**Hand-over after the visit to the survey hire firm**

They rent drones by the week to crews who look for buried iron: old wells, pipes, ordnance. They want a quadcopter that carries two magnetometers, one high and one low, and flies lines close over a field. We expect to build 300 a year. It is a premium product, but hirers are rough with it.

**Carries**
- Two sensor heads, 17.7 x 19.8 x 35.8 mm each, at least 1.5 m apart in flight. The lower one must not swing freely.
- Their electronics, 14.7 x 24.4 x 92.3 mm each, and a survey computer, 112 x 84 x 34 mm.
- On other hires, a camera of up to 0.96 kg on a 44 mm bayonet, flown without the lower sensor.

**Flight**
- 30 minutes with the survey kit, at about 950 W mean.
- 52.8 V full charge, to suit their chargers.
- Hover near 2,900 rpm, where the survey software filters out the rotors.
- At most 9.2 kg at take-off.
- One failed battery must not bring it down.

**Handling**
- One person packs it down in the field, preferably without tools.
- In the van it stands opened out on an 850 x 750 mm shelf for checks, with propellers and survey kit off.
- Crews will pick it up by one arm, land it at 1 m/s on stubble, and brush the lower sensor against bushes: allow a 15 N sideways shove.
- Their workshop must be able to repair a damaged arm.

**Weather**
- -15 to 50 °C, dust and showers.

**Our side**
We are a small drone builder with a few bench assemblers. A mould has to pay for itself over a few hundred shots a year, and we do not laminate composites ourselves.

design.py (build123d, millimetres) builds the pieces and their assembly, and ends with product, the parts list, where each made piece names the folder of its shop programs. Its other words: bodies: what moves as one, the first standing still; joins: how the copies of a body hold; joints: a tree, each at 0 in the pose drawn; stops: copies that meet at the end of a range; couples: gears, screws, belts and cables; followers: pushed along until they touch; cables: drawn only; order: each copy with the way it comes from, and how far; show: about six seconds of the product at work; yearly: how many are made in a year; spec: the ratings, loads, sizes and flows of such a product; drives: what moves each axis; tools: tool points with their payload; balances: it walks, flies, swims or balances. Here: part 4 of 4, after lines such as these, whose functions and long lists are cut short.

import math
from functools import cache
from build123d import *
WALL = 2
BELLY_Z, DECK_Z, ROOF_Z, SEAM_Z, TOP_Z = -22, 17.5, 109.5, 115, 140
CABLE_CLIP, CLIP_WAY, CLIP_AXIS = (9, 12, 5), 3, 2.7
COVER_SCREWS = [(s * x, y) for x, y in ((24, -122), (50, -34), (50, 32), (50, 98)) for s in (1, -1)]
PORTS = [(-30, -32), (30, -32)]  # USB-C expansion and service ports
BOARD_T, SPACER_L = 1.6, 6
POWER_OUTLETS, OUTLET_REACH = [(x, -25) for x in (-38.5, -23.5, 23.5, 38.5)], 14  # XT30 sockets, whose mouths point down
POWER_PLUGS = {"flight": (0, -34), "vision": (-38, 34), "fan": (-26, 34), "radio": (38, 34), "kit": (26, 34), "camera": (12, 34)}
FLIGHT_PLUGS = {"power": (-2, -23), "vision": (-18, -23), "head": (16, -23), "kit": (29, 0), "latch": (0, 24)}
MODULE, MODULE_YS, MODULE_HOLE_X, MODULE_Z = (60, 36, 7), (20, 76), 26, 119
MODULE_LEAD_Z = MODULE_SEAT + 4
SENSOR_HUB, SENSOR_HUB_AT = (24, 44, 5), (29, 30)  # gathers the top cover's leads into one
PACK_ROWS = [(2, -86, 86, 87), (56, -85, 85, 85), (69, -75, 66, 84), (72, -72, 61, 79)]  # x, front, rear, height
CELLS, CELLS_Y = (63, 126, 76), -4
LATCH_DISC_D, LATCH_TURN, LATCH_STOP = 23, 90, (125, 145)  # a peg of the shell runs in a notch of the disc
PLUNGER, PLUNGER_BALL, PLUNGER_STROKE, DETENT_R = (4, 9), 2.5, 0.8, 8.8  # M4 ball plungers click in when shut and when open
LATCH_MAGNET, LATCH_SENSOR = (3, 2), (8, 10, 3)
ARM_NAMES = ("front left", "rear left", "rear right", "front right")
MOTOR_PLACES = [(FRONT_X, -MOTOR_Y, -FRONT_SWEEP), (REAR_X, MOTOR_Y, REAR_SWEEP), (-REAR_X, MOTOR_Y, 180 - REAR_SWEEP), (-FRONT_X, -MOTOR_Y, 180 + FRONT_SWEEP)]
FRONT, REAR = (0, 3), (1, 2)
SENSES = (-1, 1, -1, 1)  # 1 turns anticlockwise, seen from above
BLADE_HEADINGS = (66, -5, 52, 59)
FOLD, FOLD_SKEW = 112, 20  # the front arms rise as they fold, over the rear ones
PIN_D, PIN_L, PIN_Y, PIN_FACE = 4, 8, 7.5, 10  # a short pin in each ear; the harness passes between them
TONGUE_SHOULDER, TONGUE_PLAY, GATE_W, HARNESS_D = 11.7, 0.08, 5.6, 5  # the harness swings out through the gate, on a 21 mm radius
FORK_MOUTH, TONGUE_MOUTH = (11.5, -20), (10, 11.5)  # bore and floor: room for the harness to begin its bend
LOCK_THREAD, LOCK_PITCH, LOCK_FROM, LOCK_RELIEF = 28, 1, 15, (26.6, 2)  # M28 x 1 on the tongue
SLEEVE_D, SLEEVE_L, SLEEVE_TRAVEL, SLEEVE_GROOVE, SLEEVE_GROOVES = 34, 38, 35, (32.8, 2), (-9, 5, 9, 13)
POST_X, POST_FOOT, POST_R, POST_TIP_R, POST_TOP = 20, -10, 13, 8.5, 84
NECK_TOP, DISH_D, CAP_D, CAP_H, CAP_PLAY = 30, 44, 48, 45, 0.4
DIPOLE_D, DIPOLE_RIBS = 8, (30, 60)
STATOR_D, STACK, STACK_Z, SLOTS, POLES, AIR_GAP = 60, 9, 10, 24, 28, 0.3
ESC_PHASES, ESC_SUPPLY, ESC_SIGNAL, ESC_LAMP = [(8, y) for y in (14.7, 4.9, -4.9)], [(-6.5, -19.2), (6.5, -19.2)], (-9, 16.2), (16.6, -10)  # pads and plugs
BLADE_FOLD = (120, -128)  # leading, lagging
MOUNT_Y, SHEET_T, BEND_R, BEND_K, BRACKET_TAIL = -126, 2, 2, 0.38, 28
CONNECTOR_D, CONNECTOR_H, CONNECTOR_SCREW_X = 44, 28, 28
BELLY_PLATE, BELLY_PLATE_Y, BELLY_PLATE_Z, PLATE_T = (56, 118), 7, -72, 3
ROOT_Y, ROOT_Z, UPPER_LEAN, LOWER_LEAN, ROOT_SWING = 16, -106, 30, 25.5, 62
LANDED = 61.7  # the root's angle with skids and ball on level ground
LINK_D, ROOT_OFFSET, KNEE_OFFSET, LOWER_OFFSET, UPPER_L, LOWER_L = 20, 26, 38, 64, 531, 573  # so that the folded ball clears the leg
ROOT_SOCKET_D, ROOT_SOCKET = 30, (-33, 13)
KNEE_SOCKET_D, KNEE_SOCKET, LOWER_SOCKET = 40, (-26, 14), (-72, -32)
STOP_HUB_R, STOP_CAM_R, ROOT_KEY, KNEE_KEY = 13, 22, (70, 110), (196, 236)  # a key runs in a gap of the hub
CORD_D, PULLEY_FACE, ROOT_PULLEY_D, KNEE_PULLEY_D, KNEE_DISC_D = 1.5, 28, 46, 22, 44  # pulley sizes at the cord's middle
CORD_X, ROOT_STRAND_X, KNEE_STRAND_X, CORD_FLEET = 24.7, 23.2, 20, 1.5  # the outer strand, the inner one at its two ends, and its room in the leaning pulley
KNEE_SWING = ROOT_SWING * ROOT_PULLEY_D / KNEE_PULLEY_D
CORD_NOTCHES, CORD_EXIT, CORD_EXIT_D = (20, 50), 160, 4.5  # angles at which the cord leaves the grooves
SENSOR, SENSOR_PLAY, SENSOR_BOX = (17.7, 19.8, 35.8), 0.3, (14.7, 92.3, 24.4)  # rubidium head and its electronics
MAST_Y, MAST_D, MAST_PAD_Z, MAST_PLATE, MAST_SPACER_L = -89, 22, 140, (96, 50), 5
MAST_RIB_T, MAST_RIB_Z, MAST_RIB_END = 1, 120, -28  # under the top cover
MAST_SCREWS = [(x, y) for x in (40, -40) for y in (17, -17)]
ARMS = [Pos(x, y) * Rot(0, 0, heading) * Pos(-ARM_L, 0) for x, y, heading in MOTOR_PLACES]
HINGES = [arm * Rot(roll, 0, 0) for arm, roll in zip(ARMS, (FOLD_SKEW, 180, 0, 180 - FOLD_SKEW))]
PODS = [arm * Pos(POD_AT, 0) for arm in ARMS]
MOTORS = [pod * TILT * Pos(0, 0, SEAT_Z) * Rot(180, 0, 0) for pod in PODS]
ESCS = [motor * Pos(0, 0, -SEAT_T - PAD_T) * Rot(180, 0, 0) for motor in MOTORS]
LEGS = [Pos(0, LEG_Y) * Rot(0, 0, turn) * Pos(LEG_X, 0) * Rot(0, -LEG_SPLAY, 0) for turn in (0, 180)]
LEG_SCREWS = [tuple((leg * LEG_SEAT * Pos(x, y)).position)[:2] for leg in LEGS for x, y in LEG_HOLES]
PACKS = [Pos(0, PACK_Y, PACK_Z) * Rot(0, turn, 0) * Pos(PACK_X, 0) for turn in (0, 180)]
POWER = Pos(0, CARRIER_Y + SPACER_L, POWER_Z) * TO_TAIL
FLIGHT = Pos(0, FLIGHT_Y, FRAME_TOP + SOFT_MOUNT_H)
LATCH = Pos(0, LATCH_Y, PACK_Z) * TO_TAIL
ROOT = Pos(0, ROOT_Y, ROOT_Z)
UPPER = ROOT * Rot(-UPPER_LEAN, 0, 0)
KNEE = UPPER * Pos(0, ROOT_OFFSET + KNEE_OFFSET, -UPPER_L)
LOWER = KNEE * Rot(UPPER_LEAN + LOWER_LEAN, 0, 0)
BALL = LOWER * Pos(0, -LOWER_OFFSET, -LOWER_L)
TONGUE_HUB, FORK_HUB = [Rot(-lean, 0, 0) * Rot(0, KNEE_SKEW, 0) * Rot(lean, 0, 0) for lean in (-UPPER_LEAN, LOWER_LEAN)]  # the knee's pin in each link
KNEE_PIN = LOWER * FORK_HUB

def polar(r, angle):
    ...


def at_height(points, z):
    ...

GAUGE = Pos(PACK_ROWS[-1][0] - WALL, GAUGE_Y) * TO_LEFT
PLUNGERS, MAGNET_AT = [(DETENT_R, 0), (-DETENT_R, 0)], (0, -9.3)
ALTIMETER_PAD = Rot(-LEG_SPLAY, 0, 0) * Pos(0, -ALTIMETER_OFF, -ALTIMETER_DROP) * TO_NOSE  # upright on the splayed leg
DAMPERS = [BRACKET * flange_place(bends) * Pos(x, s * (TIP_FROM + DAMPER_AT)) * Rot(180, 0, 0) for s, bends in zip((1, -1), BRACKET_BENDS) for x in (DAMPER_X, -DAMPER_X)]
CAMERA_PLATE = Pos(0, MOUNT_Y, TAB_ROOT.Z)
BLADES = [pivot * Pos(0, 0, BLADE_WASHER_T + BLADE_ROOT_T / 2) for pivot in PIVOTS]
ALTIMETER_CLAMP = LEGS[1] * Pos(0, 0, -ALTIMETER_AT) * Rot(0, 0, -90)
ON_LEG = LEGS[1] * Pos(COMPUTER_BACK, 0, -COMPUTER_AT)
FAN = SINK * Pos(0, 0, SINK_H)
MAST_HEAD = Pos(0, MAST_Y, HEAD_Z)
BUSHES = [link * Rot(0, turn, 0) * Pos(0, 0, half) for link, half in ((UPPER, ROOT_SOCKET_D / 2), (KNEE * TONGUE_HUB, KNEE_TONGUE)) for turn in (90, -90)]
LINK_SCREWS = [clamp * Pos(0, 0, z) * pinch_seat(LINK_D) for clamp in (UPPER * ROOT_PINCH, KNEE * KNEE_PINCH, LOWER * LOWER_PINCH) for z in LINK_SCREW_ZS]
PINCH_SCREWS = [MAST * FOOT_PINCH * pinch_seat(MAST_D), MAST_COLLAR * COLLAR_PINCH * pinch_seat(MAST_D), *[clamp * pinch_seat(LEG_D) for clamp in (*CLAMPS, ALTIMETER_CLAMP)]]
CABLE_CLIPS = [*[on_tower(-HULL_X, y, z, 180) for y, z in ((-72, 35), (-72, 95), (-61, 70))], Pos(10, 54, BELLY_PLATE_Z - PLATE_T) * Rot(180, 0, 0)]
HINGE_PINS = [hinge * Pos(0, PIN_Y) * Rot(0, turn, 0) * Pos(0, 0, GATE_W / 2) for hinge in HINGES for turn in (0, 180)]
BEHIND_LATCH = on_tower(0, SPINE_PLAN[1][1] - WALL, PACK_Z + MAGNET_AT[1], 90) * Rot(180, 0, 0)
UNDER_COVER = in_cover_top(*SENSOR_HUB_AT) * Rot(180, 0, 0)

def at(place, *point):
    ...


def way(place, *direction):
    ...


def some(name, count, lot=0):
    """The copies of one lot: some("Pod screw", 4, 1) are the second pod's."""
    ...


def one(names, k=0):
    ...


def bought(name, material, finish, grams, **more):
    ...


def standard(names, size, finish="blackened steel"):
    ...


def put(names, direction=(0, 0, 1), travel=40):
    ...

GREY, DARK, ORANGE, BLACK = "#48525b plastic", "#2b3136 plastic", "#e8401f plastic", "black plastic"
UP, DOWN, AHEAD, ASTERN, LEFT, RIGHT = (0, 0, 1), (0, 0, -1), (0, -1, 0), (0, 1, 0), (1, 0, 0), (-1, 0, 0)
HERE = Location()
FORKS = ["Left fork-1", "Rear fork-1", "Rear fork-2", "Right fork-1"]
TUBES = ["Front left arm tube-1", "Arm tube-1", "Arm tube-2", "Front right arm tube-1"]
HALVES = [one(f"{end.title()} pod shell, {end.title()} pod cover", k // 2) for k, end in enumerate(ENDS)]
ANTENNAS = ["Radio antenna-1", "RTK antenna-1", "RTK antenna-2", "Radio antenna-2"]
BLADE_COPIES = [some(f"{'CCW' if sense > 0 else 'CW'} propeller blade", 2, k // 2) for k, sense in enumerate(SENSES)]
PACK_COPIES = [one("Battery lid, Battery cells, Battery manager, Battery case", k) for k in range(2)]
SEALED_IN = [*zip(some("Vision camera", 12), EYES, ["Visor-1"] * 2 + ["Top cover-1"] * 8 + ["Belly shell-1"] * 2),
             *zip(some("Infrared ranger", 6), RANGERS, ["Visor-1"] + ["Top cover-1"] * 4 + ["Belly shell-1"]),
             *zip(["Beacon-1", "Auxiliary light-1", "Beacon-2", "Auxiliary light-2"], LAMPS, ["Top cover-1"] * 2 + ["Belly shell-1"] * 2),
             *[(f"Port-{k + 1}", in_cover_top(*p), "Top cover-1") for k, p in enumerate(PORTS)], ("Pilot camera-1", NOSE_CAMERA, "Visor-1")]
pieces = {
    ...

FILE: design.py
    "Pivot bush": bought("aluminium round spacer M3 x 6, plain, outside 6", "aluminium", "black anodised", 0.33),
    "Mast spacer": bought("aluminium round spacer M3 x 5, plain, outside 6", "aluminium", "black anodised", 0.27),
    "Mast knob": bought("press-on knurled knob 12 x 8 for M3 cap screws, open", "nylon", BLACK, 0.8),
    "Mount knob": bought("press-on knurled knob 12 x 8 for M4 cap screws, open", "nylon", BLACK, 0.6),
    "Controller spacer": bought("glass-epoxy insulating washer 2.7 x 4.5 x 0.8", "glass epoxy", "green plastic", 0.02),
    "Sealing washer": bought("nylon sealing washer 3 x 6 x 0.5", "nylon", BLACK, 0.01),
    "Vent mesh": bought("self-adhesive water-repellent filter mesh 32 x 64", "woven polyester", BLACK, 0.2),
    "Inlet mesh": bought("self-adhesive water-repellent filter mesh 22 x 36", "woven polyester", BLACK, 0.1),
    "Cable clip": bought("self-adhesive cable clip for 2.5 to 3 mm", "nylon", BLACK, 0.2),
    "Pack buffer": bought("self-adhesive EPDM foam rubber pad 20 x 30 x 4", "foam", "black rubber", 0.4),
    "Hinge spring": bought("disc spring DIN 2093 A, 8 x 4.2 x 0.4, 210 N", "stainless spring steel", "stainless steel", 0.11, flexible=True),
    "Pivot washer": bought("PTFE thrust washer 6.2 x 12 x 1", "PTFE", BLACK, 0.2),
    "Latch washer": bought("fender washer 3.2 x 15 x 1", "stainless steel", "stainless steel", 1.3),
    "Latch spring": bought("disc spring DIN 2093 C, 16 x 8.2 x 0.4, 154 N", "stainless spring steel", "stainless steel", 0.47, flexible=True),
    "Pivot spring": bought("disc spring DIN 2093 C, 12.5 x 6.2 x 0.35, 151 N", "stainless spring steel", "stainless steel", 0.25, flexible=True),
    "Shaft circlip": bought("shaft circlip DIN 471 8 x 0.8, groove 7.6 x 0.9", "stainless spring steel", "stainless steel", 0.24, flexible=True),
    "Fork cable bush": bought("nylon cable bush for an 8 mm hole, 6.6 x 24", "nylon", BLACK, 0.4),
    "Mouth cable bush": bought("nylon cable bush for an 11.5 mm hole, 10.4 x 9.5", "nylon", BLACK, 0.2),
    "Tongue cable bush": bought("nylon cable bush for a 10 mm hole, 8.8 x 9", "nylon", BLACK, 0.2),
    "Motor cable bush": bought("nylon cable bush for a 9 mm hole, 7.8 x 6", "nylon", BLACK, 0.1),
    "Charge gauge": bought("sealed four-LED charge gauge with push button, 3.3 V", "polycarbonate and FR4", "#c8d2d6 plastic", 2),
    **standard("Sleeve O-ring", "ORING 26x1.5", "black rubber"),
    **standard("Pod O-ring", "ORING 48x2", "black rubber"),
    **standard("Board standoff", "STANDOFF M3x8", "stainless steel"),
    **standard("Clinch nut", "CLINCH M3", "stainless steel"),
    **standard("Pin washer", "ISO7089 M4", "stainless steel"),
    **standard("Pin nut", "ISO10511 M4", "stainless steel"),
    **standard("Hinge pin", "ISO2338 4x8", "stainless steel"),
    **standard("Arm key pin", "ISO2338 3x8", "stainless steel"),
    **standard("Latch magnet", "MAGNET 3x2", "nickel"),
    **standard("Leg key pin", "ISO2338 4x28", "stainless steel"),
    **standard("Mast insert", "INSERT M3x4", "brass"),
    **standard("Hull screw, Fan screw", "TAPPING 2.9x19", "stainless steel"),
    **standard("Pulley screw, Link screw, Latch screw", "TAPPING 2.9x13", "stainless steel"),
    **standard("Yoke screw, Clamp screw", "TAPPING 2.9x13", "brass"),  # no steel near a sensor head
    **standard("Cradle screw", "TAPPING 2.9x9.5", "brass"),
    **standard("Tray screw, Cover screw, Nose screw, Module screw, Root screw, Foot screw", "TAPPING 2.9x9.5", "stainless steel"),
    **standard("Pod screw", "TAPPING 2.5x10", "stainless steel"),
    # Every machine screw has a nylon locking patch
    **standard("Controller screw", "ISO4762 M2.5x6", "stainless steel"),
    **standard("Carrier screw, Standoff screw, Hub screw, Computer screw, Altimeter screw, Connector screw", "ISO4762 M3x8", "stainless steel"),
    **standard("Bracket screw", "ISO4762 M3x16", "stainless steel"),
    **standard("Leg screw", "ISO4762 M5x16", "stainless steel"),
    **standard("Mount screw", "ISO4762 M4x65", "stainless steel"),
    **standard("Fork screw", "ISO4762 M5x20", "stainless steel"),
    **standard("Seat screw", "ISO7380 M3x8", "stainless steel"),
    **standard("Mast screw", "ISO4762 M3x12", "stainless steel"),
    **standard("Sink screw, Pivot screw", "ISO7380 M3x12", "stainless steel"),
    **standard("Board screw", "ISO7380 M3x16", "stainless steel"),
    **standard("Motor screw", "ISO10642 M3x10", "stainless steel"),
}

bodies = {
    "airframe": ["Frame-1"],
    "upper link": one("Root fitting, Upper link tube, Knee tongue") + some("Flanged bush", 4) + some("Link screw", 4),
    "lower link": one("Knee fork, Knee pulley, Knee pin, Lower link tube, Ball cradle, Ball top, Ball bottom, Magnetometer head, Sensor pin, Tube plug") + one("Pin washer, Pin nut, Pulley screw", 1) + some("Link screw", 2, 2),
    "latch": one("Battery latch, Latch magnet") + some("Plunger body", 2),
    **{f"latch detent {n}": [f"Plunger ball-{n}"] for n in (1, 2)},
    "left battery": [*PACK_COPIES[0], "Charge gauge-1"],
    "right battery": [*PACK_COPIES[1], "Charge gauge-2"],
    "fan": ["Fan wheel-1"],
}
joints = [
    {"name": "sensor arm root", "type": "hinge", "on": "airframe", "moves": "upper link", "at": at(ROOT), "axis": RIGHT, "range": [0, ROOT_SWING], "holds_by": "load"},
    {"name": "sensor arm knee", "type": "hinge", "on": "upper link", "moves": "lower link", "at": at(KNEE), "axis": way(KNEE_PIN, *LEFT), "range": [0, KNEE_SWING]},
    {"name": "battery latch", "type": "hinge", "on": "airframe", "moves": "latch", "at": at(LATCH), "axis": ASTERN, "range": [0, LATCH_TURN], "holds_by": ["Latch spring-1", "Battery latch-1"]},
    *[{"name": f"latch detent {k + 1}", "type": "slide", "on": "latch", "moves": f"latch detent {k + 1}", "at": at(LATCH, x, y, 0), "axis": ASTERN, "range": [0, PLUNGER_STROKE]} for k, (x, y) in enumerate(PLUNGERS)],
    *[{"name": pack, "type": "slide", "on": "airframe", "moves": pack, "at": at(place), "axis": ASTERN, "range": [0, 190], "comes_out": True, "after": {"battery latch": LATCH_TURN}}
      for pack, place in zip(("left battery", "right battery"), PACKS)],
    {"name": "cooling fan", "type": "hinge", "on": "airframe", "moves": "fan", "at": at(FAN), "axis": AHEAD},  # driven by its own motor
]
stops = [{"joint": "sensor arm root", "at": end, "between": ["Root fitting-1", "Root bracket-1"]} for end in (0, ROOT_SWING)]
stops += [{"joint": "sensor arm knee", "at": end, "between": ["Knee fork-1", "Knee tongue-1"]} for end in (0, KNEE_SWING)]
stops += [{"joint": "battery latch", "at": end, "between": ["Battery latch-1", "Main shell-1"]} for end in (0, LATCH_TURN)]
drives = []
joins = [
    ["Visor-1", "Main shell-1", "glue"],  # adhesive tape, which lets go when warmed
    *[[copy, "Main shell-1", "glue"] for copy in some("Vent mesh", 2) + some("Pack buffer", 2) + some("Cable clip", 3) + one("Latch sensor")],
    *[[copy, "Belly shell-1", "glue"] for copy in some("Inlet mesh", 2)],
    ["Sensor hub-1", "Top cover-1", "glue"],
    ["Latch magnet-1", "Battery latch-1", "glue"],
    *[[copy, "Flight board-1", "glue"] for copy in some("Barometer foam", 2)],
    *[[copy, "Flight board-1", "snap"] for copy in some("Soft mount", 4)],
    ["Cable clip-4", "Belly plate-1", "glue"],
    *[[copy, "Carrier-1", "press"] for copy in some("Board standoff", 4) + some("Clinch nut", 2)],
    *[[copy, "Camera plate-1", "press"] for copy in some("Clinch nut", 2, 1)],
    *[[copy, shell, "glue"] for copy, _, shell in SEALED_IN],
    ["Kit plug-1", "Port-1", "press"],  # held by the socket's own latch springs
    ["Port cover-1", "Port-2", "press"],
    *[[copy, "Power board-1", "solder"] for copy in some("Battery socket", 2)],
    *[[copy, lid, how] for lid, *rest in PACK_COPIES for copy, how in zip(rest, ("glue", "glue", "weld"))],
    *[[*one("Charge gauge, Battery case", k), "glue"] for k in range(2)],
    *[[copy, "Top cover-1", "press"] for copy in some("Mast insert", 4)],  # knurled, and melted in
    *[[copy, sheet, "snap"] for copy in some("Damper", 4) for sheet in ("Camera bracket-1", "Camera plate-1")],
    *[[copy, "Belly plate-1", "glue"] for copy in some("Sensor electronics", 2)],
    # Bonded, so that nothing drops out when mast and sensor arm come off in the field
    *[[copy, "Belly plate-1", "glue"] for copy in some("Short mount post", 2) + some("Long mount post", 2)],
    *[[copy, "Frame-1", "glue"] for copy in some("Post sleeve", 4)],
    *[[copy, "Mast plate-1", "glue"] for copy in some("Mast spacer", 4)],
    *[[f"{mount} knob-{k + 1}", f"{mount} screw-{k + 1}", "press"] for mount in ("Mast", "Mount") for k in range(4)],
    *[[bush, hub, "press"] for k, hub in enumerate(one("Root fitting, Knee tongue")) for bush in some("Flanged bush", 2, k)],
    *[[clamp, "Leg tube-2", "clamp"] for clamp in ("Computer clamp-1", "Computer clamp-2", "Altimeter clamp-1")],
    ["Root fitting-1", "Upper link tube-1", "clamp"],
    ["Knee tongue-1", "Upper link tube-1", "clamp"],
    ["Knee fork-1", "Lower link tube-1", "clamp"],
    ["Mast foot-1", "Mast tube-1", "clamp"],
    ["Mast collar-1", "Mast tube-1", "clamp"],
    ["Ball cradle-1", "Lower link tube-1", "glue"],
    ["Ball top-1", "Ball cradle-1", "press"],  # pushed over the barb, which then holds it
    ["Magnetometer head-1", "Ball cradle-1", "glue"],  # a dab of silicone against rattling; the cross pin carries it
    ["Tube plug-1", "Lower link tube-1", "press"],
    ["Ball bottom-1", "Ball top-1", "glue"],
    ["Magnetometer head-2", "Mast cradle-1", "glue"],  # a dab of silicone
]


def sealed_into(shell):
    return [{"put": [shell]}] + [put(copy, way(place, 0, 0, -1), 8) for copy, place, host in SEALED_IN if host == shell]


def pinched(k):
    return put(f"Clamp screw-{k + 1}", way(PINCH_SCREWS[k]), 30)


def link_pinched(k):
    return put(some("Link screw", 2, k), way(LINK_SCREWS[2 * k]), 30)


# To fold an arm: park the hubs across the arms, lay each pair of blades together, and run the sleeve off the hinge. The front arms fold first.
PARKED = {f"{name} rotor": place[2] - heading - 90 * sense for name, place, heading, sense in zip(ARM_NAMES, MOTOR_PLACES, BLADE_HEADINGS, SENSES)}
STOWED = {f"{name} blade {j}": angle * sense for name, sense in zip(ARM_NAMES, SENSES) for j, angle in ((1, 90), (2, -90))}
UNLOCKED = 360 * SLEEVE_TRAVEL / LOCK_PITCH
FRONT_FOLDED = {f"{ARM_NAMES[k]} {joint}": value for k in FRONT for joint, value in (("lock", UNLOCKED), ("fold", FOLD))}
arm_steps, propeller_steps, leg_steps, pack_steps = [], [], [], []
for k, name in enumerate(ARM_NAMES):
    n, out, down, up, side = k + 1, way(ARMS[k], 1, 0, 0), way(MOTORS[k]), way(MOTORS[k], 0, 0, -1), way(ARMS[k], 0, 1, 0)
    (shell, cover), other_side = HALVES[k], way(ARMS[k], 0, -1, 0)
    cap = [f"RTK cap-{k}"] if k in REAR else []
    bodies[f"{name} arm"] = (one("Tongue, Hinge spring, Tongue cable bush, Motor cable bush, Pod O-ring, Arm key pin, Arm lamp, Motor seat, Thermal pad, Speed controller, Motor base, Stator, Bearing spacer", k) + HALVES[k] + [TUBES[k], ANTENNAS[k]] + cap
                             + some("Pod screw", 4, k) + some("Seat screw", 4, k) + some("Motor screw", 4, k) + some("Controller screw", 2, k) + some("Controller spacer", 2, k) + some("Bearing outer ring", 2, k))
    bodies[f"{name} sleeve"] = one("Lock sleeve", k)
    bodies[f"{name} rotor"] = one("Motor shaft, Shaft circlip, Motor bell, Magnet ring, Hub plate, Hub keeper", k) + [
        copy for piece in ("Bearing inner ring", "Hub screw", "Pivot bush", "Pivot washer", "Pivot spring", "Pivot screw") for copy in some(piece, 2, k)]
    joints += [
        # Open, the sleeve holds the arm; folded, the hinge spring's friction does
        {"name": f"{name} fold", "type": "hinge", "on": "airframe", "moves": f"{name} arm", "at": at(HINGES[k], 0, PIN_Y, 0), "axis": way(HINGES[k]), "range": [0, FOLD],
         "after": {**PARKED, **STOWED, **(FRONT_FOLDED if k in REAR else {}), f"{name} lock": UNLOCKED}, "holds_by": [f"Lock sleeve-{n}", FORKS[k]]},
        {"name": f"{name} lock", "type": "screw", "on": f"{name} arm", "moves": f"{name} sleeve", "at": at(ARMS[k]), "axis": out, "pitch": LOCK_PITCH, "range": [0, UNLOCKED], "comes_out": True},
        {"name": f"{name} rotor", "type": "hinge", "on": f"{name} arm", "moves": f"{name} rotor", "at": at(MOTORS[k], 0, 0, STACK_Z), "axis": up},
    ]
    stops += [{"joint": f"{name} fold", "at": end, "between": [f"Tongue-{n}", FORKS[k]]} for end in (0, FOLD)]
    drives.append({"joint": f"{name} rotor", "by": [f"Stator-{n}", f"Magnet ring-{n}"], "rated": 0.9, "peak": 1.4, "speed": 4400 * 6, "brake": False})
    for j, blade in enumerate(BLADE_COPIES[k]):
        bodies[f"{name} blade {j + 1}"] = [blade]
        joints.append({"name": f"{name} blade {j + 1}", "type": "hinge", "on": f"{name} rotor", "moves": f"{name} blade {j + 1}", "at": at(BLADES[2 * k + j]), "axis": up,
                       "range": sorted(SENSES[k] * end for end in BLADE_FOLD), "holds_by": [f"Pivot spring-{2 * k + j + 1}", blade]})
    joins += [
        [f"Tongue-{n}", TUBES[k], "glue"],
        [f"Arm key pin-{n}", f"Tongue-{n}", "press"],
        *[[pin, FORKS[k], "press"] for pin in some("Hinge pin", 2, k)],
        [shell, TUBES[k], "glue"],
        *[[cover, copy, "glue"] for copy in (shell, TUBES[k], f"Arm lamp-{n}")],  # silicone sealant, which peels off for repairs
        *[[ring, f"Motor shaft-{n}", "press"] for ring in some("Bearing inner ring", 2, k)],
        [f"Arm lamp-{n}", shell, "glue"],
        [ANTENNAS[k], shell, "glue"],
        *[[copy, ANTENNAS[k], "glue"] for copy in cap],
        [f"Stator-{n}", f"Motor base-{n}", "glue"],
        [f"Magnet ring-{n}", f"Motor bell-{n}", "glue"],
        [f"Motor shaft-{n}", f"Motor bell-{n}", "press"],
        *[[ring, f"Motor base-{n}", "glue"] for ring in some("Bearing outer ring", 2, k)],
        *[[bush, host, "glue"] for bush, host in zip(one("Fork cable bush, Mouth cable bush, Tongue cable bush, Motor cable bush", k), [FORKS[k], FORKS[k], *one("Tongue, Motor base", k)])],
    ]
    # Each arm is built on the bench. Its harness is threaded from the fork's window to the tube's end, and soldered and potted to the speed controller before the pod is shut
    arm_steps += [
        {"group": f"{name} tongue", "steps": [{"put": [f"Tongue-{n}"]}, put(f"Tongue cable bush-{n}", out, 70), put(one("Arm key pin, Hinge spring", k), way(HINGES[k]))]},
        # A sleeve on its inner ring presses the lower bearing up to the collar, with the shaft's end on the anvil
        {"group": f"{name} bell", "steps": [
            {"put": [f"Motor bell-{n}"]}, put(f"Motor shaft-{n}", up), put(one("Bearing outer ring, Bearing inner ring", 2 * k + 1), up), put(f"Magnet ring-{n}", up)]},
        # The shaft is pressed to a depth stop into the upper bearing, whose inner ring a hollow anvil backs through the circlip's room; the lower outer ring slides into its seat
        {"group": f"{name} motor", "steps": [
            {"put": [f"Motor base-{n}"]}, put(one("Bearing outer ring, Bearing inner ring", 2 * k), down), put(f"Bearing spacer-{n}", down),
            put(f"Stator-{n}", down), put(f"@{name} bell", down), put(f"Shaft circlip-{n}", up), put(f"Motor cable bush-{n}", up),
            put(f"Pod O-ring-{n}", up), put(f"Motor seat-{n}", up), put(some("Motor screw", 4, k), up), put(f"Thermal pad-{n}", up), put(some("Controller spacer", 2, k), up),
            put(f"Speed controller-{n}", up), put(some("Controller screw", 2, k), up)]},
        {"group": f"{name} pod", "steps": [{"put": [shell]}, put(f"@{name} motor", side, 80), put(some("Seat screw", 2, 2 * k), other_side), put(ANTENNAS[k], side, 60), put(f"Arm lamp-{n}", side, 60)]},
        {"group": f"{name} arm", "steps": [
            {"put": [FORKS[k]]}, put(f"Stub seal-{n}", way(ARMS[k], -1, 0, 0), 90), *[put(copy, out, 70) for copy in (*one("Fork cable bush, Mouth cable bush, Sleeve O-ring", k), f"@{name} tongue")],
            *[put(f"Hinge pin-{j + 1}", way(HINGE_PINS[j])) for j in (2 * k, 2 * k + 1)], put(TUBES[k], out, 60), put(f"Lock sleeve-{n}", out, 300),
            put(f"@{name} pod", other_side, 80), put(cover, side, 60), put(some("Pod screw", 4, k) + some("Seat screw", 2, 2 * k + 1), side, 50), *[put(copy, UP, 60) for copy in cap]]},
        put(f"@{name} arm"),
    ]
    propeller_steps += [
        put(f"Hub plate-{n}", down), put(some("Hub screw", 2, k), down), put(some("Pivot bush", 2, k), down), put(some("Pivot washer", 2, k), down), put(BLADE_COPIES[k], down),
        put(some("Pivot spring", 2, k), down), put(f"Hub keeper-{n}", down), put(some("Pivot screw", 2, k), down),
    ]
for k, leg in enumerate(LEGS):
    n, up, down = k + 1, way(leg), way(leg, 0, 0, -1)
    joins += [[f"Leg key pin-{n}", f"Leg socket-{n}", "press"], [f"Leg ring-{n}", f"Leg tube-{n}", "glue"], [f"Skid tee-{n}", f"Leg tube-{n}", "glue"], [f"Skid tube-{n}", f"Skid tee-{n}", "glue"],
              *[[cap, f"Skid tube-{n}", "press"] for cap in some("Skid cap", 2, k)]]
    kit = [put("Computer clamp-1", down, 220), put("Computer clamp-2", down, 160), put("Altimeter clamp-1", down, 100), pinched(2), pinched(3), pinched(4),
           put("Onboard computer-1", way(leg, 1, 0, 0)), put(some("Computer screw", 4), way(leg, -1, 0, 0)),
           put("Altimeter-1", way(ALTIMETER_CLAMP * ALTIMETER_PAD)), put(some("Altimeter screw", 2), way(ALTIMETER_CLAMP * ALTIMETER_PAD, 0, 0, -1))]
    leg_steps += [
        {"group": f"leg {n}", "steps": [{"put": [f"Leg tube-{n}"]}, put(f"Leg collar-{n}", up, 60), put(f"Leg ring-{n}", up, 60), *(kit if k else []), put(f"Skid tee-{n}", down),
                                        put(f"Skid tube-{n}", AHEAD, 220), put(f"Skid cap-{2 * k + 1}", way(leg, 0, -1, 0)), put(f"Skid cap-{2 * k + 2}", way(leg, 0, 1, 0))]},
        put(f"@leg {n}", down),
    ]
for k, (lid, cells, manager, case) in enumerate(PACK_COPIES):
    n, out = k + 1, way(PACKS[k], 1, 0, 0)
    pack_steps += [
        {"group": f"case {n}", "steps": [{"put": [case]}, put(f"Charge gauge-{n}", way(PACKS[k], -1, 0, 0), 80)]},
        {"group": f"pack {n}", "steps": [{"put": [lid]}, *[put(copy, out, 80) for copy in (cells, manager, f"@case {n}")]]},
        put(f"@pack {n}", ASTERN, 200),
    ]

order = [
    {"put": ["Frame-1"]}, *arm_steps, put(some("Fork screw", 8)),
    {"group": "flight", "steps": [{"put": ["Flight board-1"]}, put(some("Soft mount", 4), DOWN, 15), put(some("Barometer foam", 2))]},
    put("@flight"), put(some("Board sleeve", 4)), put(some("Board washer", 4)), put(some("Board screw", 4)),
    {"group": "carrier", "steps": [{"put": ["Carrier-1"]}, put(some("Board standoff", 4), AHEAD), put(some("Clinch nut", 2), ASTERN)]},
    put("@carrier"), put(some("Carrier screw", 2), UP, 120),
    put("Vision processor-1", AHEAD), put("Heat sink-1", AHEAD), put(some("Sink screw", 2), AHEAD), put(["Fan frame-1", "Fan wheel-1"], AHEAD), put(some("Fan screw", 2), AHEAD),
    {"group": "power", "steps": [{"put": ["Power board-1"]}, put(some("Battery socket", 2), ASTERN)]},
    put("@power", ASTERN), put(some("Standoff screw", 4), ASTERN),  # the harnesses are plugged in now, while the boards lie open
    {"group": "belly", "steps": [*sealed_into("Belly shell-1"), put(some("Inlet mesh", 2))]}, put("@belly", DOWN),
    *[step for k, leg in enumerate(LEGS) for step in ({"group": f"socket {k + 1}", "steps": [{"put": one("Leg socket", k)}, put(one("Leg key pin", k), AHEAD)]}, put(f"@socket {k + 1}", way(leg, 0, 0, -1)))],
    {"group": "shell", "steps": [{"put": ["Main shell-1"]}, put("Vent mesh-1", RIGHT, 10), put("Vent mesh-2", LEFT, 10), put(some("Pack buffer", 2), ASTERN), put(some("Cable clip", 3), RIGHT),
                                 {"put": ["Latch sensor-1"], "path": [[0, -10, 0], [0, 0, -80]]}]},
    put(some("Leg screw", len(LEG_SCREWS))), put("@shell", UP, 130), put(some("Hull screw", 6), DOWN),
    put("Loom gasket-1"), put("Head tray-1"), put(some("Tray screw", 4)), put("Heat spreader-1"), put(["Radio module-1", "RTK receiver-1"]), put(some("Module screw", 4)),
    # The visor's leads are plugged in through the roof's window and potted in the tray's notches; the cover's hub and ports are plugged in as it is lowered
    {"group": "visor", "steps": sealed_into("Visor-1")}, put("@visor", AHEAD, 50), put(some("Nose screw", 2), AHEAD), put("Cover gasket-1"),
    {"group": "cover", "steps": [*sealed_into("Top cover-1"), put("Sensor hub-1", DOWN), put(some("Mast insert", 4))]},
    put("@cover"), put(some("Sealing washer", len(COVER_SCREWS))), put(some("Cover screw", len(COVER_SCREWS))), put(["Kit plug-1", "Port cover-1"]),
    *propeller_steps, *leg_steps, put(some("Bracket sleeve", 4) + some("Post sleeve", 4), DOWN),
    {"group": "camera plate", "steps": [{"put": ["Camera plate-1"]}, put(some("Clinch nut", 2, 1))]},
    {"group": "camera mount", "steps": [{"put": ["Camera bracket-1"]}, *[put(f"Damper-{k + 1}", way(place), 15) for k, place in enumerate(DAMPERS)], put("@camera plate", LEFT, 150)]},
    put("@camera mount", DOWN), put(some("Bracket screw", 4), DOWN, 20), put("Camera connector-1", DOWN), put(some("Connector screw", 2), DOWN),
    {"group": "belly mount", "steps": [{"put": ["Belly plate-1"]}, put(some("Short mount post", 2) + some("Long mount post", 2)), put("Root bracket-1", DOWN), put(some("Root screw", 4)), put("Cable clip-4", DOWN), put("Sensor electronics-1"), put("Sensor electronics-2")]},
    put("@belly mount", DOWN),     *[step for k in range(4) for step in ({"group": f"mount screw {k + 1}", "steps": [{"put": one("Mount screw", k)}, put(one("Mount knob", k), DOWN)]}, put(f"@mount screw {k + 1}", DOWN, 80))],
    {"group": "upper", "steps": [{"put": ["Upper link tube-1"]}, put("Root fitting-1", way(UPPER), 60), link_pinched(0), put("Knee tongue-1", way(UPPER, 0, 0, -1), 60), link_pinched(1),
                                 *[put(f"Flanged bush-{k + 1}", way(place)) for k, place in enumerate(BUSHES)]]},
    {"group": "ball", "steps": [{"put": ["Ball top-1"]}, put("Ball bottom-1", way(LOWER, 0, 0, -1))]},
    {"group": "lower", "steps": [{"put": ["Lower link tube-1"]}, put("Knee fork-1", way(LOWER), 60), link_pinched(2), put("Tube plug-1", way(LOWER), 15),
                                 *[put(copy, way(LOWER, 0, 0, -1), 110) for copy in one("Ball cradle, Magnetometer head")], put("Sensor pin-1", LEFT), put("@ball", way(LOWER, 0, 0, -1), 110)]},
    put("@upper", DOWN, 80), put("Root pin-1", RIGHT, 70), put("Root pulley-1", LEFT), *[put(copy, LEFT, 20) for copy in one("Pulley screw, Pin washer, Pin nut")],
    put("@lower", way(KNEE_PIN, 0, *polar(1, sum(KNEE_KEY) / 2)), 80), put("Knee pin-1", way(KNEE_PIN, *RIGHT), 70),
    *[put(copy, way(KNEE_PIN, *LEFT)) for copy in ("Knee pulley-1", *one("Pulley screw, Pin washer, Pin nut", 1))],
    {"group": "mast", "steps": [{"put": ["Mast plate-1"]}, put(some("Mast spacer", 4), DOWN), put("Mast foot-1"), put(some("Foot screw", 4), DOWN), put("Mast tube-1"), pinched(0), put("Mast collar-1"), pinched(1), put("Mast yoke-1"),
                                put(some("Yoke screw", 2), UP, 100), put("Mast cradle-1"), put("Cradle screw-1", LEFT), put("Cradle screw-2", RIGHT), put("Magnetometer head-2", ASTERN, 50)]},
    put("@mast"),     *[step for k in range(4) for step in ({"group": f"mast screw {k + 1}", "steps": [{"put": one("Mast screw", k)}, put(one("Mast knob", k))]}, put(f"@mast screw {k + 1}"))],
    # The packs go in last of all, so that no motor can start under the fitter's hands
    {"group": "latch", "steps": [{"put": ["Battery latch-1"]}, put("Latch magnet-1", ASTERN), *[put(one("Plunger body, Plunger ball", k), ASTERN) for k in range(2)]]},
    *pack_steps, *[put(copy, ASTERN) for copy in ("@latch", *one("Latch spring, Latch washer, Latch screw"))],
]


def via(body, place, *points):
    return [(body, Vector(at(place, *point))) for point in points]


def inboard(*points):
    return via("airframe", HERE, *points)


def cable(d, finish, *runs):
    """A cable through runs of points; at each it heads from the point before to the point after."""
    stations = [station for run in runs for station in run]
    spots = [spot for _, spot in stations]
    heading = lambda k: (spots[min(k + 1, len(spots) - 1)] - spots[max(k - 1, 0)]).normalized()
    return {"d": d, "finish": f"{finish} rubber", "through": [[body, list(spot), [round(v, 3) for v in heading(k)]] for k, (body, spot) in enumerate(stations)]}


def on_power(plug, height=5):
    return via("airframe", POWER, (*POWER_PLUGS[plug], height))


def strand(at_root, notch, at_knee):
    """One run of the cord: from its notch over the front of the root pulley, down to the knee pulley's hole."""
    tangent = math.degrees(math.atan2(-UPPER_L, ROOT_OFFSET + KNEE_OFFSET)) - 90
    root = lambda *angles: [(at_root, *polar(ROOT_PULLEY_D / 2, angle)) for angle in angles]
    knee = lambda angle: (at_knee, *polar(KNEE_PULLEY_D / 2, angle))
    return (via("airframe", ROOT, (PULLEY_FACE + CORD_D / 2, *polar(ROOT_PULLEY_D / 2, notch)), *root(notch + 4, (notch + 74) / 2, 70, 90)) + via("upper link", UPPER, *root(tangent - 35, tangent))
            + via("upper link", KNEE * TONGUE_HUB, knee(tangent)) + via("lower link", KNEE_PIN, knee(CORD_EXIT - 10)))


def clipped(k, sense):
    return via("airframe", CABLE_CLIPS[k], *[(0, sense * y, CLIP_AXIS) for y in (-8, 8)])


def on_flight(plug):
    return via("airframe", FLIGHT, (*FLIGHT_PLUGS[plug], 5))


def to_port(k):
    x, y = PORTS[k]
    return inboard((x * 0.3, -72, 118), (x, y - 10, 121), (x, y, TOP_Z - WALL - 7))


def to_camera(x):
    return inboard((x, -108, -6), (x, MOUNT_Y + 16, -24)) + via("airframe", CAMERA_PLATE, (x, 15, CONNECTOR_H))


# Rails
#   46 V (52.8 V full), 21 A in hover, held below 50 A by the flight board: both packs, each with its own switch and fuse -> blade sockets -> power board -> XT30 plugs -> four arm harnesses
#     The switches conduct both ways, so the cells take back what the rotors give when they brake. A fresh pack joins once its voltage is within 0.3 V of the other's
#   24 V: power board -> 2 A fuse -> transistor -> expansion port -> kit lead -> onboard computer, which gives the altimeter and both magnetometers 12 V
#     The port is dead until the flight board finds the strap in the kit's plug. The service port carries only the vision processor's USB
#   24 V: power board -> 2 A fuse -> camera connector, for a gimbal camera of up to 30 W
#   12 V, 3 A: power board -> vision processor, fan and radio, each behind its own fuse. The flight board draws on both 12 V and 24 V, through a diode each
#   5 V, 1 A and 3.3 V: flight board -> its sensors, RTK receiver, latch sensor; the vision processor feeds cameras, rangers, beacons and lights
# Data
#   Flight board <-> expansion port <-> onboard computer: position and the RTK receiver's second pulse go out, the altimeter's height comes back
#   Flight board <-> each pack, by SMBus: charge, cell voltages, temperature and faults. It starts the motors only with both packs well and the latch shut
#   Cameras -> vision processor -> Ethernet -> radio
# Each motor: three phase leads from the speed controller in its pod; sensorless, no holding brake. It makes its own 12 V for gate drivers and arm lamp.
# The arm harness holds, in a 0.3 mm sheath, 2 x 1.5 mm2 in FEP (2.1 across; 5 A in hover, 16 A peak), three 0.6 mm signal wires and the antenna's 1.2 mm coax.
# The hull breathes through mesh and drains round the legs, and all boards are varnished
# There is no stop button aboard: the remote's stop command reaches the flight board by the radio and cuts all four throttles.
cables = []
for k, name in enumerate(ARM_NAMES):
    arm, s = f"{name} arm", math.copysign(1, MOTOR_PLACES[k][0])
    side = -SENSES[k]
    outlet = via("airframe", POWER * Pos(*POWER_OUTLETS[k], BOARD_T + 2.6), (0, -OUTLET_REACH, 0), (0, -OUTLET_REACH - 8, 0))
    in_hull = [(s * 46, -74, 3), (s * 55, -92, 1)] if k in FRONT else [(s * 30, -54, 2), (s * 41, -20, 0), (s * 43, 55, 0)]
    cables.append(cable(HARNESS_D, "black", outlet, inboard(*in_hull), via("airframe", ARMS[k], (-73, side * 16, 0), (-64, side * 4.5, 0), (-48, 0, 0), (FORK_MOUTH[1], 0, 0)),
                        via(arm, ARMS[k], (-FORK_MOUTH[1], 0, 0), (60, 0, 0)), via(arm, PODS[k], (-70, 0, -6), (-26, 0, -8.2), (-8, 0, -8), (4, 0, -12))))
    for colour, pad in zip(("red", "black", "blue"), (*ESC_SUPPLY, ESC_SIGNAL)):
        cables.append(cable(2, colour, via(arm, ESCS[k], (3, 0, 7), (pad[0] / 2, pad[1] / 2, 5), (*pad, 2.8))))
    for pad, y in zip(ESC_PHASES, (2, 0, -2)):
        cables.append(cable(1.4, "black", via(arm, ESCS[k], (*pad, 2.4), (15, (pad[1] + 2 * y) / 3, 4.5), (19.6, y, 0)), via(arm, MOTORS[k], (19.6, -y, 3), (19, -y, STACK_Z - 1))))
    cables.append(cable(1.2, "red", via(arm, ESCS[k], (*ESC_LAMP, 3)), via(arm, PODS[k], (19, -6, -9), (POST_X + 7, 0, -6))))
    aerial = [(16, 0, 12), (POST_X, 0, DIPOLE_RIBS[0] - 6)] if k in FRONT else [(13, 0, 12), (13, 0, NECK_TOP - 6.5)]
    cables.append(cable(1.2, "grey", via(arm, PODS[k], (4, 0, -12), (10, 0, -5), *aerial)))
    module, lane = MODULE_YS[k in REAR], 38 if k in REAR else 35
    cables.append(cable(1.2, "grey", outlet[:1],
                        inboard((s * 34, -56, 19), (s * 45, -53, 60), (s * 42, -58, 95), (s * 33, -72, 103), (s * 31, -82, 109), (s * 32, -74, 115), (s * lane, -54, 116),
                                *at_height([(s * lane, -30), (s * lane, module - 40), (s * 31, module - 20), (s * 21, module - 10)], MODULE_LEAD_Z))))

for k, (copy, place, shell) in enumerate(SEALED_IN):
    x, y, _ = place.position
    s, hub_x, hub_y = math.copysign(1, round(x, 1)), *SENSOR_HUB_AT
    if copy.startswith("Port"):
        continue
    if shell == "Visor-1":
        aside = x + 5 * copy.startswith("Infrared")  # round a boss of the tray
        run = inboard((x, y + (9 if copy.startswith("Pilot") else 4), 113.5), (x, -130, 113.5), (aside, -123, 113.5), (aside, -117, 113.5), (x * 0.6, -113, 113.5), (x * 0.5, -104, 108), (x * 0.4, -86, 92), (x * 0.4, -79, 81))
    elif shell == "Top cover-1":
        round_rib = [(s * 43, y + 10, 129), (s * 43, MAST_RIB_END - 6, 129), (s * 41, MAST_RIB_END + 8, 129)] if y < MAST_RIB_END and abs(x) > MAST_SCREWS[0][0] else []
        plug = (hub_x + x / 8, hub_y + (y - hub_y) / 6)
        run = via("airframe", place, (0, 0, -4), (0, 0, -7)) + inboard(*round_rib, ((3 * plug[0] + x) / 4, (3 * plug[1] + y) / 4, 130), (*plug, TOP_Z - WALL - SENSOR_HUB[2]))
    else:
        past_forks = [(x, y, 4), (s * 40, y - 10, 11), (s * 40, 80, 11), (s * 37, -20, 9)] if abs(x) > 12 else [(x / 2, y - 2, -5.5), (x / 4, 84, -4.5), (x / 2, -20, -4)]
        run = via("airframe", place, (0, 0, -4), (0, 0, -10)) + inboard(*past_forks, (s * 30, -54, 6), (s * 31, -76, 6), (s * 28, -80, 20), (s * 27, -79, 35))
    cables.append(cable(1, "black", run))

for pack, place in zip(("left battery", "right battery"), PACKS):
    tabs, board = CELLS_Y - CELLS[1] / 2, PACK_ROWS[0][1] + 12
    cables += [cable(3.5, colour, via(pack, place, (x, tabs, z), (x, board, z))) for colour, x, z in (("red", 10, 25), ("black", 41, -25))]
    cables.append(cable(3, "grey", via(pack, place, (25, tabs, 0), (25, board, 0))))  # cell taps, thermistors and warming foil
    cables.append(cable(1, "grey", via(pack, place * GAUGE, (0, 5, -2.2)), via(pack, place, (64, tabs - 3, 5), (55, tabs - 4, 5), (46, board, 5))))

in_root_tube = via("upper link", UPPER, (0, ROOT_OFFSET, ROOT_SOCKET[1] + 4), (0, ROOT_OFFSET, -60))
knot = [(PULLEY_FACE + 1.5, *polar(KNEE_PULLEY_D / 2, CORD_EXIT)), *[(PULLEY_FACE + 3, *polar(6, angle)) for angle in range(100, -81, -60)]]
cables += [
    # Braided polyester cord, doubled over a tooth of the root pulley. Its ends leave the knee pulley's hole and are tied just taut round the pin's nut; the tail hangs from the knot
    cable(CORD_D, "white", via("lower link", KNEE_PIN, knot[0]), strand(ROOT_STRAND_X, CORD_NOTCHES[0], KNEE_STRAND_X)[::-1], strand(CORD_X, CORD_NOTCHES[1], CORD_X),
          via("lower link", KNEE_PIN, *knot, (37, -5, -25), (45, -10, -50), (63, -20, -84), (73, -33, -108))),
    cable(3, "grey", on_power("flight"), inboard((0, -58, 12), (0, -44, 6), (0, -5, 6)), on_flight("power")),
    cable(2, "grey", on_flight("vision"), inboard((-20, -10, 9), (-24, -50, 8), (-29, -76, 8), (-30, -81, 22), (-30, -79, 35))),
    cable(2, "red", on_power("vision"), inboard((38, -62, 99), (36, -72, 103), (33, -81, 96), (32, -79, 81))),
    cable(1.5, "red", on_power("fan"), inboard((26, -62, 99), (26, -72, 102), (24, -92, 95), (10, -101, 78))),
    cable(2, "red", on_power("radio"), inboard((-37, -62, 99), (-30, -73, 103), (-26, -83, 109), (-25, -74, 116), (-22, -52, 117), (-20, -30, MODULE_LEAD_Z), (-15, 4, MODULE_LEAD_Z))),

    *[cable(2, "grey", on_flight("head"), inboard((16, -10, 9), (9, -44, 9), (4, -56, 26), (4, -56, 92), (3, -70, 103), (3, -83, 109), (4, -74, 117), (10, -30, MODULE_LEAD_Z), *branch))
      for branch in ([(12, 4, MODULE_LEAD_Z)], [(28, -6, MODULE_LEAD_Z + 3), *at_height([(34, 14), (32, 38), (14, 48), (10, MODULE_YS[1] - 16)], MODULE_LEAD_Z)])],
    cable(2, "red", on_power("kit"), inboard((-24, -62, 99), (-16, -73, 103), (-6, -83, 109)), to_port(0)),
    cable(2, "grey", on_flight("kit"), inboard((26, 22, 10), (20, -10, 11), (12, -46, 8), (9, -57, 26), (7, -55, 92), (6, -70, 103), (0, -84, 109)), to_port(0)),
    cable(2, "grey", inboard((6, -79, 81), (8, -85, 108)), to_port(1)),
    cable(2.5, "blue", inboard((-12, -79, 81), (-13, -85, 108), (-14, -74, 115), (-12, -54, 116), (-10, -30, MODULE_LEAD_Z), (-5, 4, MODULE_LEAD_Z))),  # video to the radio
    cable(3, "black", inboard((15, -79, 81), (16, -86, 110), (17, -70, 126), (18, -30, 130)), via("airframe", UNDER_COVER, (0, SENSOR_HUB[1] / 2 + 10, 3), (0, SENSOR_HUB[1] / 2, 3))),
    cable(1.5, "grey", via("airframe", BEHIND_LATCH, (0, 0, LATCH_SENSOR[2])), inboard((0, 110, 45), (0, 80, 14)), on_flight("latch")),
    cable(2.5, "black", inboard((0, -79, 35), (0, -86, 15)), to_camera(1)),
    cable(2, "red", on_power("camera"), inboard((-12, -62, 99), (-10, -72, 102), (-7, -84, 98), (-14, -98, 90), (-28, -104, 76), (-28, -104, 36), (-8, -106, 12)), to_camera(-1.3)),
    # Kit: supply and data from the top port, altimeter, both sensors' electronics, and the two sensor leads
    cable(3, "black", inboard((PORTS[0][0] - 6.5, PORTS[0][1], TOP_Z + 4), (-61, -45, 144), (-72, -60, 118)), clipped(2, -1), inboard((-76, -60, 38), (-94, -42, 18)), via("airframe", ON_LEG, (17, 28, 78), (17, 28, 61))),
    cable(3, "black", via("airframe", ON_LEG, (17, 6, -46), (17, 6, -66), (8, -20, -80), (-25, -28, -82)), via("airframe", ALTIMETER_CLAMP * ALTIMETER_PAD, (0, 38, 12), (0, 20, 14))),
    *[cable(3, "black", via("airframe", ON_LEG, (17, y, 61), (16, y - 6, 76), (5, -50 + y / 2, 66)), inboard((-70, 68 - y / 4, -42), (x - 16, 70 - y / 4, -58), (x, 65, -60), (x, BELLY_PLATE_Y + SENSOR_BOX[1] / 2, -60)))
      for x, y in ((-7.5, -14), (7.5, -28))],
    cable(2.5, "black", inboard((14.9, 36, -60), (30, 36, -64), (33, 38, -77), (22, 39, -80), (12, 40, -78)), clipped(3, -1), inboard((10, 70, -78), (10, 80, -88)),
          via("upper link", UPPER, (8, 58, 36), (3, 36, 38)), in_root_tube,
          via("upper link", KNEE, (0, -KNEE_OFFSET, 60), (0, -KNEE_OFFSET, KNEE_SOCKET[0] - 2), (0, -52, -42), (0, -86, -56)),
          via("lower link", LOWER, (0, -104, 15), (0, -72, -7), (0, -LOWER_OFFSET, LOWER_SOCKET[1] + 8), (0, -LOWER_OFFSET, LOWER_SOCKET[1]), (0, -LOWER_OFFSET, -120)), via("lower link", BALL, (0, 0, 60), (0, 0, SENSOR[2] / 2))),
    cable(2.5, "black", inboard((-14.9, -25, -60), (-40, -32, -46), (-66, -52, -28), (-71, -70, 0)), clipped(0, 1), clipped(1, 1),
          inboard((-67, -80, 128), (-62, -86, 139), (-50, MAST_Y, 142), (-14, MAST_Y, 141), (-1, MAST_Y, 152), (0, MAST_Y, 200)),
          via("airframe", MAST_HEAD, (0, 0, -100), (0, 0, -40), (0, 14, -26), (0, 30, -14), (0, 28, -2), (0, SENSOR[2] / 2, 0))),
]


def spun(turns):
    return {f"{name} rotor": PARKED[f"{name} rotor"] + 360 * turns * sense for name, sense in zip(ARM_NAMES, SENSES)}


product = {
    "name": "Survey quadcopter drone with magnetometer probe",
    "yearly": 300,  # complete survey systems
    "pieces": pieces,
    "bodies": bodies,
    "joins": joins,
    "joints": joints,
    "stops": stops,
    "drives": drives,
    # The ground pushes the ball up and bends the knee; the cord winds on there and swings the root by nearly half as much, so the ball rises under the aircraft.
    "couples": [{"follows": "sensor arm knee", "drive": "sensor arm root", "ratio": ROOT_PULLEY_D / KNEE_PULLEY_D, "cable": True}],
    "followers": [{"joint": f"latch detent {n}", "between": [f"Plunger ball-{n}", "Main shell-1"], "toward": -1} for n in (1, 2)],
    "cables": cables,
    "order": order,
    "tools": [{"on": "Camera connector-1", "at": at(CAMERA_PLATE), "payload_kg": 0.96}],  # a camera is flown in place of the sensor arm, which folds through its room
    "balances": True,
    "show": [
        {"move": {**spun(3), "sensor arm root": 22}, "seconds": 1.2, "steady": True},
        {"move": {**spun(6), "sensor arm root": 0}, "seconds": 1.2, "steady": True},
        {"move": {**spun(11), "sensor arm root": LANDED}, "seconds": 2, "steady": True},
        {"move": {**STOWED, **{f"{name} lock": UNLOCKED for name in ARM_NAMES}}, "seconds": 0.8},
        *[{"move": {f"{ARM_NAMES[k]} fold": FOLD for k in pair}, "seconds": 0.8} for pair in (FRONT, REAR)],
    ],
    # the take-off limit is 9.2 kg
    "spec": {"grams": 8000, "volts": 52.8, "watts": 950, "run_hours": 0.5, "celsius": [-15, 50], "rpm": 2900, "use": "outdoor"},
}
